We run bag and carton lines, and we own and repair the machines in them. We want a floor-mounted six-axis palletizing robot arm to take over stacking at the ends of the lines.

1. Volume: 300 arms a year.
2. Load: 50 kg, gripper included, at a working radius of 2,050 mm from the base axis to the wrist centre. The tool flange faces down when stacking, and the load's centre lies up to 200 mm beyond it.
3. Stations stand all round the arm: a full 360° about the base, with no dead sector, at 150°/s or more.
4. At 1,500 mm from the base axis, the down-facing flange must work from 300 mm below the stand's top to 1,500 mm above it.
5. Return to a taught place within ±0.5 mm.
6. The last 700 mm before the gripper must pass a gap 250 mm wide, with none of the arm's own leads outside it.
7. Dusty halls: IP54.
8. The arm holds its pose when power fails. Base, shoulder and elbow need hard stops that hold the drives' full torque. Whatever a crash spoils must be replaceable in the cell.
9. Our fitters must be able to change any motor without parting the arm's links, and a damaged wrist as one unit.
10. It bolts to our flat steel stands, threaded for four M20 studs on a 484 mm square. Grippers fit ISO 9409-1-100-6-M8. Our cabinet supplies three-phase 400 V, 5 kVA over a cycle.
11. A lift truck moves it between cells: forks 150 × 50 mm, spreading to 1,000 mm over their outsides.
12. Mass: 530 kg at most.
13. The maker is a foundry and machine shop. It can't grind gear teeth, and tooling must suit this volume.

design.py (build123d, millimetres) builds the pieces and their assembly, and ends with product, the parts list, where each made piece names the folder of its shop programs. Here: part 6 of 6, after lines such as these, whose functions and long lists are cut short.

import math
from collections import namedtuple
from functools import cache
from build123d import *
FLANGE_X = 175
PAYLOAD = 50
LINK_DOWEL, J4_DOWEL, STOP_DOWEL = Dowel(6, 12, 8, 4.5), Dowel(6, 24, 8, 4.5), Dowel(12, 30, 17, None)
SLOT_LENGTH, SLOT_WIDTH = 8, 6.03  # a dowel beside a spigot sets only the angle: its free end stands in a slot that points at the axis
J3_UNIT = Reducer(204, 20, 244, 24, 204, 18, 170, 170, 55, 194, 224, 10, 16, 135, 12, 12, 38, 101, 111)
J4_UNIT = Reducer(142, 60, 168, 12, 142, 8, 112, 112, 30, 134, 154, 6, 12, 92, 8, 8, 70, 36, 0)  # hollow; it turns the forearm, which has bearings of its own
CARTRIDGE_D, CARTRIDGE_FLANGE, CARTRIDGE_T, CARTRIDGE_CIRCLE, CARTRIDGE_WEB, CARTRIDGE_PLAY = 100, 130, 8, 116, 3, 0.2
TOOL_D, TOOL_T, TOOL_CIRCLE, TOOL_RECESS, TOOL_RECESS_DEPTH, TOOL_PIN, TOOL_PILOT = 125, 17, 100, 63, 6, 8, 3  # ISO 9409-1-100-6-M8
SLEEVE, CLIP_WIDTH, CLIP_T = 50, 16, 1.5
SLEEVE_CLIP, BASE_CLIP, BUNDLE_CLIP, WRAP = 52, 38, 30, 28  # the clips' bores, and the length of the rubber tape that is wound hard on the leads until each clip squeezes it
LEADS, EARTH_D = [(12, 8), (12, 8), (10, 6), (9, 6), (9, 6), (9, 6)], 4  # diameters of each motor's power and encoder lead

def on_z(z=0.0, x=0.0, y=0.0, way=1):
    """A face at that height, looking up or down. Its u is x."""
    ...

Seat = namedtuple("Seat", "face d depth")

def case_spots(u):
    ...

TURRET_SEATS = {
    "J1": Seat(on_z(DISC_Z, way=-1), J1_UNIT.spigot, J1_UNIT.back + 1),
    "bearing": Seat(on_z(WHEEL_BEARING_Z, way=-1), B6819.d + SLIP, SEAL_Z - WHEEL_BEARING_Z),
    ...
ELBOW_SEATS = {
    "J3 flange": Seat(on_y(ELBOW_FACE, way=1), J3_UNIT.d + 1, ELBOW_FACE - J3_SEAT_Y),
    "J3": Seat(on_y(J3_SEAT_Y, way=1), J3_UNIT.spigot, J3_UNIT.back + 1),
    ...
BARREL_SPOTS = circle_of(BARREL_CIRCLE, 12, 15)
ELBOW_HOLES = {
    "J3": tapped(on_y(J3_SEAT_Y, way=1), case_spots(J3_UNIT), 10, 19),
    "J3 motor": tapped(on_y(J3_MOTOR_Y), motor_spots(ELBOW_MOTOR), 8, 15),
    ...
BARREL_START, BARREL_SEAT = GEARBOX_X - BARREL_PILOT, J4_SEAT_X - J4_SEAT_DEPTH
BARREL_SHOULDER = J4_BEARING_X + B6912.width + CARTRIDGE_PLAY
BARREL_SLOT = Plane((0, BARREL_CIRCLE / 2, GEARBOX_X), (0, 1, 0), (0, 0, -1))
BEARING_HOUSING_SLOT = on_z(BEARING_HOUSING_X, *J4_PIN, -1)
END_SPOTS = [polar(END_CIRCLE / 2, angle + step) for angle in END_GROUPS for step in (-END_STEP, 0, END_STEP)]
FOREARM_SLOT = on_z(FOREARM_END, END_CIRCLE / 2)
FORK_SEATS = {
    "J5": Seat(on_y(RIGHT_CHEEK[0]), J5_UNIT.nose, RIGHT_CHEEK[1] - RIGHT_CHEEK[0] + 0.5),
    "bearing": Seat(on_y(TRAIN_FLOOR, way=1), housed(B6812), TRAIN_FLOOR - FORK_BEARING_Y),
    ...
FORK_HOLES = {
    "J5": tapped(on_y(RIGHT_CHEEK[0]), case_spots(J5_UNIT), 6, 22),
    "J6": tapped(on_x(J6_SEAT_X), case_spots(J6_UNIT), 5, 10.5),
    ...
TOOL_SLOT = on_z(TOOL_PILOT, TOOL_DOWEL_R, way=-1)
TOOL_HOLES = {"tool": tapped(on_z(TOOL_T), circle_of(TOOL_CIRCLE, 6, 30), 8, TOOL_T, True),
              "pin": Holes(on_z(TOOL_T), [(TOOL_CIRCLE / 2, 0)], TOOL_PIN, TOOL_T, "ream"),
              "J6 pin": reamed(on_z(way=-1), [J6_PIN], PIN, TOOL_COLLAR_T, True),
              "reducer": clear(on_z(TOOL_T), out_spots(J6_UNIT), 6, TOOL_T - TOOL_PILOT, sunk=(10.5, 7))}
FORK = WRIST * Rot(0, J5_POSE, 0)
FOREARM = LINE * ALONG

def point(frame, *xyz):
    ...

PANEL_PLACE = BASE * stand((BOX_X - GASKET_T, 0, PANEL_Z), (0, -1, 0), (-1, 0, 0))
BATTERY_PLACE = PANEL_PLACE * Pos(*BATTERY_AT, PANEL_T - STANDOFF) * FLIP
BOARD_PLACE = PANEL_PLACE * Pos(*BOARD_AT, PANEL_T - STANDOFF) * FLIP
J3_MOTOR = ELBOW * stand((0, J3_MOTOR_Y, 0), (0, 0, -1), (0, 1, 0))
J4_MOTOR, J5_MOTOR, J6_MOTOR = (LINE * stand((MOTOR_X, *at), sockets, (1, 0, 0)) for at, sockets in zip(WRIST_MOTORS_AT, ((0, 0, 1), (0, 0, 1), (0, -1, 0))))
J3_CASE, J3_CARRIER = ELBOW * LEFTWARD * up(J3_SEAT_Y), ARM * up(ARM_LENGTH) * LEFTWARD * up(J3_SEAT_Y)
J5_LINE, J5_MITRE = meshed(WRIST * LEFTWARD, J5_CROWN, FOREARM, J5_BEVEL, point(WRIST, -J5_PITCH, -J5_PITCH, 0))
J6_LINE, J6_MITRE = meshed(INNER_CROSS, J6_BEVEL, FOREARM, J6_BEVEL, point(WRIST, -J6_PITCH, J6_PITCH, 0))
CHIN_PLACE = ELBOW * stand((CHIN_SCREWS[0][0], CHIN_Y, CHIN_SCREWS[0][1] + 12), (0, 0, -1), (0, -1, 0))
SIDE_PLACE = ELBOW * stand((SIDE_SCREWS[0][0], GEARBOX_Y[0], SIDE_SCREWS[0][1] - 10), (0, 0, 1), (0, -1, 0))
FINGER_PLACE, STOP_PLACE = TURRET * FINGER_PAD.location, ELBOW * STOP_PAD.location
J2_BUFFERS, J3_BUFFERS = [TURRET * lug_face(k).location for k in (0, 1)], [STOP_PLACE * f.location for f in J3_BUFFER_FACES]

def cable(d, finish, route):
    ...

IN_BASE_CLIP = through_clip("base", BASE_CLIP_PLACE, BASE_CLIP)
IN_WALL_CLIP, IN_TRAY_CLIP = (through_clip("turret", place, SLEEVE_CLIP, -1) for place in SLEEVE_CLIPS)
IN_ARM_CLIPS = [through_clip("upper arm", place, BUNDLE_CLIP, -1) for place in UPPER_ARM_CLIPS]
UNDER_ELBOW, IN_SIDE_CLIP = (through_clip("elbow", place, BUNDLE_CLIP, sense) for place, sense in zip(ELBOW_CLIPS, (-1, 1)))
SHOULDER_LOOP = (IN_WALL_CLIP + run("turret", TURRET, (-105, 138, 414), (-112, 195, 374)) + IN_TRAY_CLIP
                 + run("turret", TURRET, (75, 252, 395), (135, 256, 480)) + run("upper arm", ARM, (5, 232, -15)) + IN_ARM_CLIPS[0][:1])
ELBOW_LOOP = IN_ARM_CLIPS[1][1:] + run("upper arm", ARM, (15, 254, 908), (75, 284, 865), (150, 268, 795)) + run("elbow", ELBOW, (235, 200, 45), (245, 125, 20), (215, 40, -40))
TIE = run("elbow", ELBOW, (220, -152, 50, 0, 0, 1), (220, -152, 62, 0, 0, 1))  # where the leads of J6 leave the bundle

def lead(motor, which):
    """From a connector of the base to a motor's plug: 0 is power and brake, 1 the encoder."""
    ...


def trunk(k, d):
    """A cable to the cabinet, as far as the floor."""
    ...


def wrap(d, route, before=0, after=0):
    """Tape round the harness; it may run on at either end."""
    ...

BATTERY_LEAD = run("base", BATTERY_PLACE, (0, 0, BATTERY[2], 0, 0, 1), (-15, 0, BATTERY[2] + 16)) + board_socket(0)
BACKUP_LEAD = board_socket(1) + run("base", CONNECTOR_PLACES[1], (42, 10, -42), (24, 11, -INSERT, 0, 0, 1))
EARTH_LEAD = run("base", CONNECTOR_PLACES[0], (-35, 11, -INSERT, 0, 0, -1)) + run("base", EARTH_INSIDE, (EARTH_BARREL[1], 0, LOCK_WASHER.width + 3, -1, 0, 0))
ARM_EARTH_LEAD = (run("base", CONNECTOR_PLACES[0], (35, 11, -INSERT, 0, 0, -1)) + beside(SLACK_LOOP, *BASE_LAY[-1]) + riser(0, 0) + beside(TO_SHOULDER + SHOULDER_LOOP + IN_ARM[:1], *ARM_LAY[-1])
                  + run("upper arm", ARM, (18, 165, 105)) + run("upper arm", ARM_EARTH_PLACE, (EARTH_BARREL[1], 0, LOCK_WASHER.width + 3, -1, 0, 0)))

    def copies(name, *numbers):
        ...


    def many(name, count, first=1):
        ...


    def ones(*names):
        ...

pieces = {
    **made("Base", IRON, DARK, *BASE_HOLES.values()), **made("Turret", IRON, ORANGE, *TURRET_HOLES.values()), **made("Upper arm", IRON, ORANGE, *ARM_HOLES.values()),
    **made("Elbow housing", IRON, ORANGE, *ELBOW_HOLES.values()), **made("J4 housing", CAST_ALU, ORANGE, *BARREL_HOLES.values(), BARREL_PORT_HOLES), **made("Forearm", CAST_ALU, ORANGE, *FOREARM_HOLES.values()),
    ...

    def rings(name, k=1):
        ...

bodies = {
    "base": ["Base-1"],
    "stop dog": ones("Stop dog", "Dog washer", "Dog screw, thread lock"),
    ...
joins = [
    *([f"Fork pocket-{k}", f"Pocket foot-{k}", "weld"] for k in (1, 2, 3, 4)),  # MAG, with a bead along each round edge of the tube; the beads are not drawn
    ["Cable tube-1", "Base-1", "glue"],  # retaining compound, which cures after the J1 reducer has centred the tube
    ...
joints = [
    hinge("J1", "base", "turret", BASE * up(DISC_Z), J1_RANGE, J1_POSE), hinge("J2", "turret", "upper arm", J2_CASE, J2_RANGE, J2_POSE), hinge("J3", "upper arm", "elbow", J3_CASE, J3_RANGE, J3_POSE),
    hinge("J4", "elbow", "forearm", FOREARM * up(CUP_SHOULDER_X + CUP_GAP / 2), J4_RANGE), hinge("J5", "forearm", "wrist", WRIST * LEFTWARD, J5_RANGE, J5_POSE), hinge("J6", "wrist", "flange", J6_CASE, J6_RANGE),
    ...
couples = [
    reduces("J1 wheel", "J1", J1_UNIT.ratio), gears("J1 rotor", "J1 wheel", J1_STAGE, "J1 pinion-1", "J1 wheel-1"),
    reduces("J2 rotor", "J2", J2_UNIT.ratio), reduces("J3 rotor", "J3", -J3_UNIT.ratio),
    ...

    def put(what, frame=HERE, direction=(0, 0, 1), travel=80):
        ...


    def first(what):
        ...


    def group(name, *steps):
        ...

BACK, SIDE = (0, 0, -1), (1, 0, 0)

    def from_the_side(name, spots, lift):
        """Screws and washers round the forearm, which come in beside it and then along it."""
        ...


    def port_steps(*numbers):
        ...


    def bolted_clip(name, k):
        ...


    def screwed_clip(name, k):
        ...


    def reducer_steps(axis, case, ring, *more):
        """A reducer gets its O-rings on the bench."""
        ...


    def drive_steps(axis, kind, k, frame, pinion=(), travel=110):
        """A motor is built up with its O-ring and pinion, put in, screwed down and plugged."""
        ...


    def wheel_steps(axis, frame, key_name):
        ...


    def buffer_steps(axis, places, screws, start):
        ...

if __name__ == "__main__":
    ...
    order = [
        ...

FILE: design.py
        group("J4 housing", first("J4 housing-1"), *port_steps(16), put("J4 dowel-1", FOREARM), put("J4 housing O-ring-1", FOREARM, BACK), put("@J4 shaft", FOREARM, BACK, 170), put(many("Cartridge screw, thread lock", 4), FOREARM, BACK),
              *wheel_steps("J4", FOREARM, "J4 key-1")),
        group("J5 shaft", first("J5 shaft-1"), put("J5 spline O-ring-1", FOREARM)),
        group("J6 shaft", first("J6 shaft-1"), put("J6 spline O-ring-1", FOREARM), put(rings("J6 bearing", 1), FOREARM, BACK), put("Thrust washer-1", FOREARM, BACK), *wheel_steps("J6", J6_LINE, "J6 wheel key-1")),
        group("arm tube", first("@forearm"), put("@J4 housing", FOREARM, BACK), *from_the_side("J4 case screw", case_spots(J4_UNIT), 132),
              put("@J5 shaft", FOREARM, travel=740), put(rings("J5 rear bearing"), FOREARM, BACK),  # the shaft's front end is still open, and is backed up
              *wheel_steps("J5", J5_LINE, "J5 key-1"), put("@J6 shaft", FOREARM, BACK, 780),
              put("@wrist", FOREARM), *from_the_side("Forearm washer", END_SPOTS, -10), *from_the_side("Forearm screw, thread lock", END_SPOTS, -30)),
        reducer_steps("J3", J3_CASE, "J3 O-ring-1"), group("J3 stop", first("J3 stop-1"), *buffer_steps("J3", J3_BUFFERS, 2, 3)),
        group("elbow", first("Elbow housing-1"), *port_steps(9, 10, 11, 12), put("@J3 reducer", J3_CASE, travel=130), put(many("J3 case screw", J3_UNIT.case_count), J3_CASE),
              put("@J3 stop", STOP_PLACE), put(many("J3 stop screw", 3), STOP_PLACE), put(copies("Stop dowel", 3, 4), STOP_PLACE),
              put("Link dowel-1", FOREARM), put("@arm tube", FOREARM, travel=100), *from_the_side("J4 housing screw, thread lock", BARREL_SPOTS, 27),
              *(step for k, frame in ((3, J6_MOTOR), (2, J5_MOTOR), (1, J4_MOTOR)) for step in drive_steps(k + 3, "Wrist", k, frame, [f"J{k + 3} pinion-1", f"Pinion plate-{k}", f"J{k + 3} pinion screw, thread lock-1"])),
              *drive_steps(3, "Elbow", 1, J3_MOTOR), put("J3 input screw, thread lock-1", J3_CASE, travel=110),
              put("Elbow tray-1", CHIN_PLACE), put(copies("Tray screw, thread lock", 5, 6), CHIN_PLACE, travel=20), *bolted_clip("Bundle clip-1", 3), put("Side bracket-1", SIDE_PLACE), put(copies("Tray screw, thread lock", 7, 8), SIDE_PLACE, travel=20), *bolted_clip("Bundle clip-2", 4)),
        put("@elbow", J3_CASE, BACK, 60), put(many("J3 carrier screw", J3_UNIT.out_count), J3_CASE, travel=100), *screwed_clip("Bundle clip-3", 1), *screwed_clip("Bundle clip-4", 2),
        group("panel", first("Connector panel-1"), put(many("Standoff", 6), PANEL_PLACE), put(many("Blanking plug", 2), PANEL_PLACE), put("Battery board-1", BOARD_PLACE), put(many("Board screw", 4), BOARD_PLACE), put("Encoder battery-1", BATTERY_PLACE), put(many("Battery screw", 2), BATTERY_PLACE),
              *(put(ones(f"{kind} connector", f"{kind} hood", f"{kind} gland"), PANEL_PLACE) for kind in ("Power", "Encoder")), put(many("Connector screw", 8), PANEL_PLACE, travel=12)),
        put("Panel gasket-1", PANEL_PLACE), put("@panel", PANEL_PLACE), put(many("Panel screw, thread lock", 8), PANEL_PLACE, travel=20),
    ]

    def drive(axis, kind, k, rated, peak, speed, **more):
        return {"joint": axis, "by": [f"{kind} motor-{k}", f"{kind} rotor-{k}"], "rated": rated, "peak": peak, "speed": speed, "brake": True, **more}

    def true_hole(h, zone=0.03):
        return {"at": h.places(-h.depth / 2)[0].position, "d": h.d, "size": "H7", "position": zone}

    def true_slot(face):
        """The flanks that a dowel bears on."""
        return [{"at": face.from_local_coords((0, side * SLOT_WIDTH / 2, -LINK_DOWEL.free / 2)), "place": 0.02} for side in (1, -1)]

    def true_seat(seat, zone=0.06):
        """A seat that sets the centre of a gear."""
        return {"at": seat.face.offset(-seat.depth / 2).origin, "d": seat.d, "size": "H7", "position": zone}

    def seat_datums(seat):
        """The face beside a seat, and its wall."""
        return [seat.face.from_local_coords(p) for p in ((seat.d / 2 + 8, 0, 0), (seat.d / 2, 0, -seat.depth / 2))]

    product = {
        "name": "Six-axis palletizing robot arm, 50 kg, 2050 mm",
        "yearly": 300,
        "pieces": pieces, "bodies": bodies, "joins": joins, "joints": joints, "couples": couples, "order": order,
        "followers": [{"joint": "stop dog", "between": ["Stop dog-1", "Stop finger-1"], "pushed": True}],
        # J6's motor turns with J4 as well as with J5
        "drives": [drive("J1", "Main", 1, 1960, 4900, 170), drive("J2", "Main", 2, 3136, 7840, 120), drive("J3", "Elbow", 1, 1230, 3690, 185), drive("J4", "Wrist", 1, 250, 660, 255),
                   drive("J5", "Wrist", 2, 245, 610, 255, **{"with": "J4"}), drive("J6", "Wrist", 3, 167, 410, 320, **{"with": "J5"})],
        "tools": [{"on": "Tool flange-1", "at": point(FORK, FLANGE_X, 0, 0), "payload_kg": PAYLOAD}],
        # Supply, all from the cabinet (3 x 400 V; 5 kVA over a cycle, 25 kVA for the tenths of a second of a start), which holds the six drives and the two-channel stop circuit; its stop button takes the torque off the drives and drops the brakes.
        # Motor rails, 400 V three-phase, through the power connector, one power lead to each motor's power plug. J1 and J2: 1.65 N m/A, so 350 V of back-EMF at J1's 3530 rpm, 17 A rated and 43 A in a start
        # Brake rail, 24 V 4 A, one output for each brake: a pair in the same lead (J1 and J2 1 A, J3 0.7 A, J4 to J6 0.4 A).
        # Encoder rail, 5 V 1 A, through the encoder connector: one screened lead to each encoder plug, with the serial pair and the windings' thermistor, to that axis's drive.
        # Backup rail, 3.6 V under 1 mA: battery box, fused battery board, then a core for each encoder and a return, which join the encoder leads at the connector.
        # Earth: from the power connector to the base's stud, to the upper arm's screw, and in each power lead to its motor's frame, which bonds the turret and the elbow housing.
        "cables": [trunk(0, 24), trunk(1, 18), *(lead(motor, which) for motor in range(6) for which in (0, 1)), cable(3, "red plastic", BATTERY_LEAD), cable(4, "grey plastic", BACKUP_LEAD), cable(EARTH_D, "green plastic", EARTH_LEAD), cable(EARTH_D, "green plastic", ARM_EARTH_LEAD),
                   cable(SLEEVE, "#77726f fabric", SHOULDER_LOOP), cable(SLEEVE, "#77726f fabric", ELBOW_LOOP), wrap(BASE_CLIP, IN_BASE_CLIP), wrap(SLEEVE_CLIP, IN_WALL_CLIP, after=10), wrap(SLEEVE_CLIP, IN_TRAY_CLIP),
                   *(wrap(BUNDLE_CLIP, route) for route in (*IN_ARM_CLIPS, UNDER_ELBOW, TIE)), wrap(BUNDLE_CLIP, IN_SIDE_CLIP, 28, 10)],
        "show": [{"move": {"J1": -60, "J2": 70, "J3": -35, "J5": -35}, "seconds": 1.6}, {"move": {"J1": -60, "J2": 90, "J3": -30, "J5": -60, "J6": 90}, "seconds": 0.8},
                 {"move": {"J1": -110, "J2": 45, "J3": -55, "J4": 90, "J5": -20, "J6": 0}, "seconds": 1.2}, {"move": {"J1": -200, "J2": 85, "J3": -45, "J4": 0, "J5": -40, "J6": -180}, "seconds": 1.4},
                 {"move": {"J1": 0, "J2": 0, "J3": 0, "J4": 0, "J5": 0, "J6": 0}, "seconds": 1.8}],
        # The anchor studs are screwed into the site's steel stand, and their nuts draw the base down on it; the stand also closes the base from below
        "stands": False, "mounted": ["Base-1", *many("Anchor stud", 4)],
        "tolerances": {"Tool flange": {"general": "ISO 2768-mK", "features": [{"at": [TOOL_RECESS / 2, 0, TOOL_T - TOOL_RECESS_DEPTH / 2], "size": "H7"}, true_hole(TOOL_HOLES["pin"], 0.05),  # ISO 9409-1
                                                                             *true_slot(TOOL_SLOT)]},
                       "Turret": {"datums": seat_datums(TURRET_SEATS["J1"]), "features": [true_seat(TURRET_SEATS[name]) for name in ("bearing", "J1 motor")]},
                       "Elbow housing": {"datums": seat_datums(ELBOW_SEATS["barrel"]), "features": [true_hole(ELBOW_HOLES["barrel dowel"]), *(true_seat(ELBOW_SEATS[f"J{k} motor"]) for k in (4, 5, 6))]},
                       "J4 housing": {"features": [*true_slot(BARREL_SLOT), true_seat(Seat(on_z(BARREL_START, way=-1), CARTRIDGE_D, BARREL_SHOULDER - BARREL_START), 0.03)]},
                       "Forearm": {"features": true_slot(FOREARM_SLOT)}, "Forearm bearing housing": {"features": true_slot(BEARING_HOUSING_SLOT)},
                       "Wrist fork": {"features": [true_hole(FORK_HOLES["idler"], 0.06), true_seat(FORK_SEATS["cross"]._replace(depth=20))]},
                       "together": [["Turret", "Stop finger"], ["Elbow housing", "J3 stop"]]},
        "spec": {"grams": 530000, "volts": 400, "watts": 5000, "ip": 54, "mates": [["Tool flange-1", "PCD 100"]]},
    }
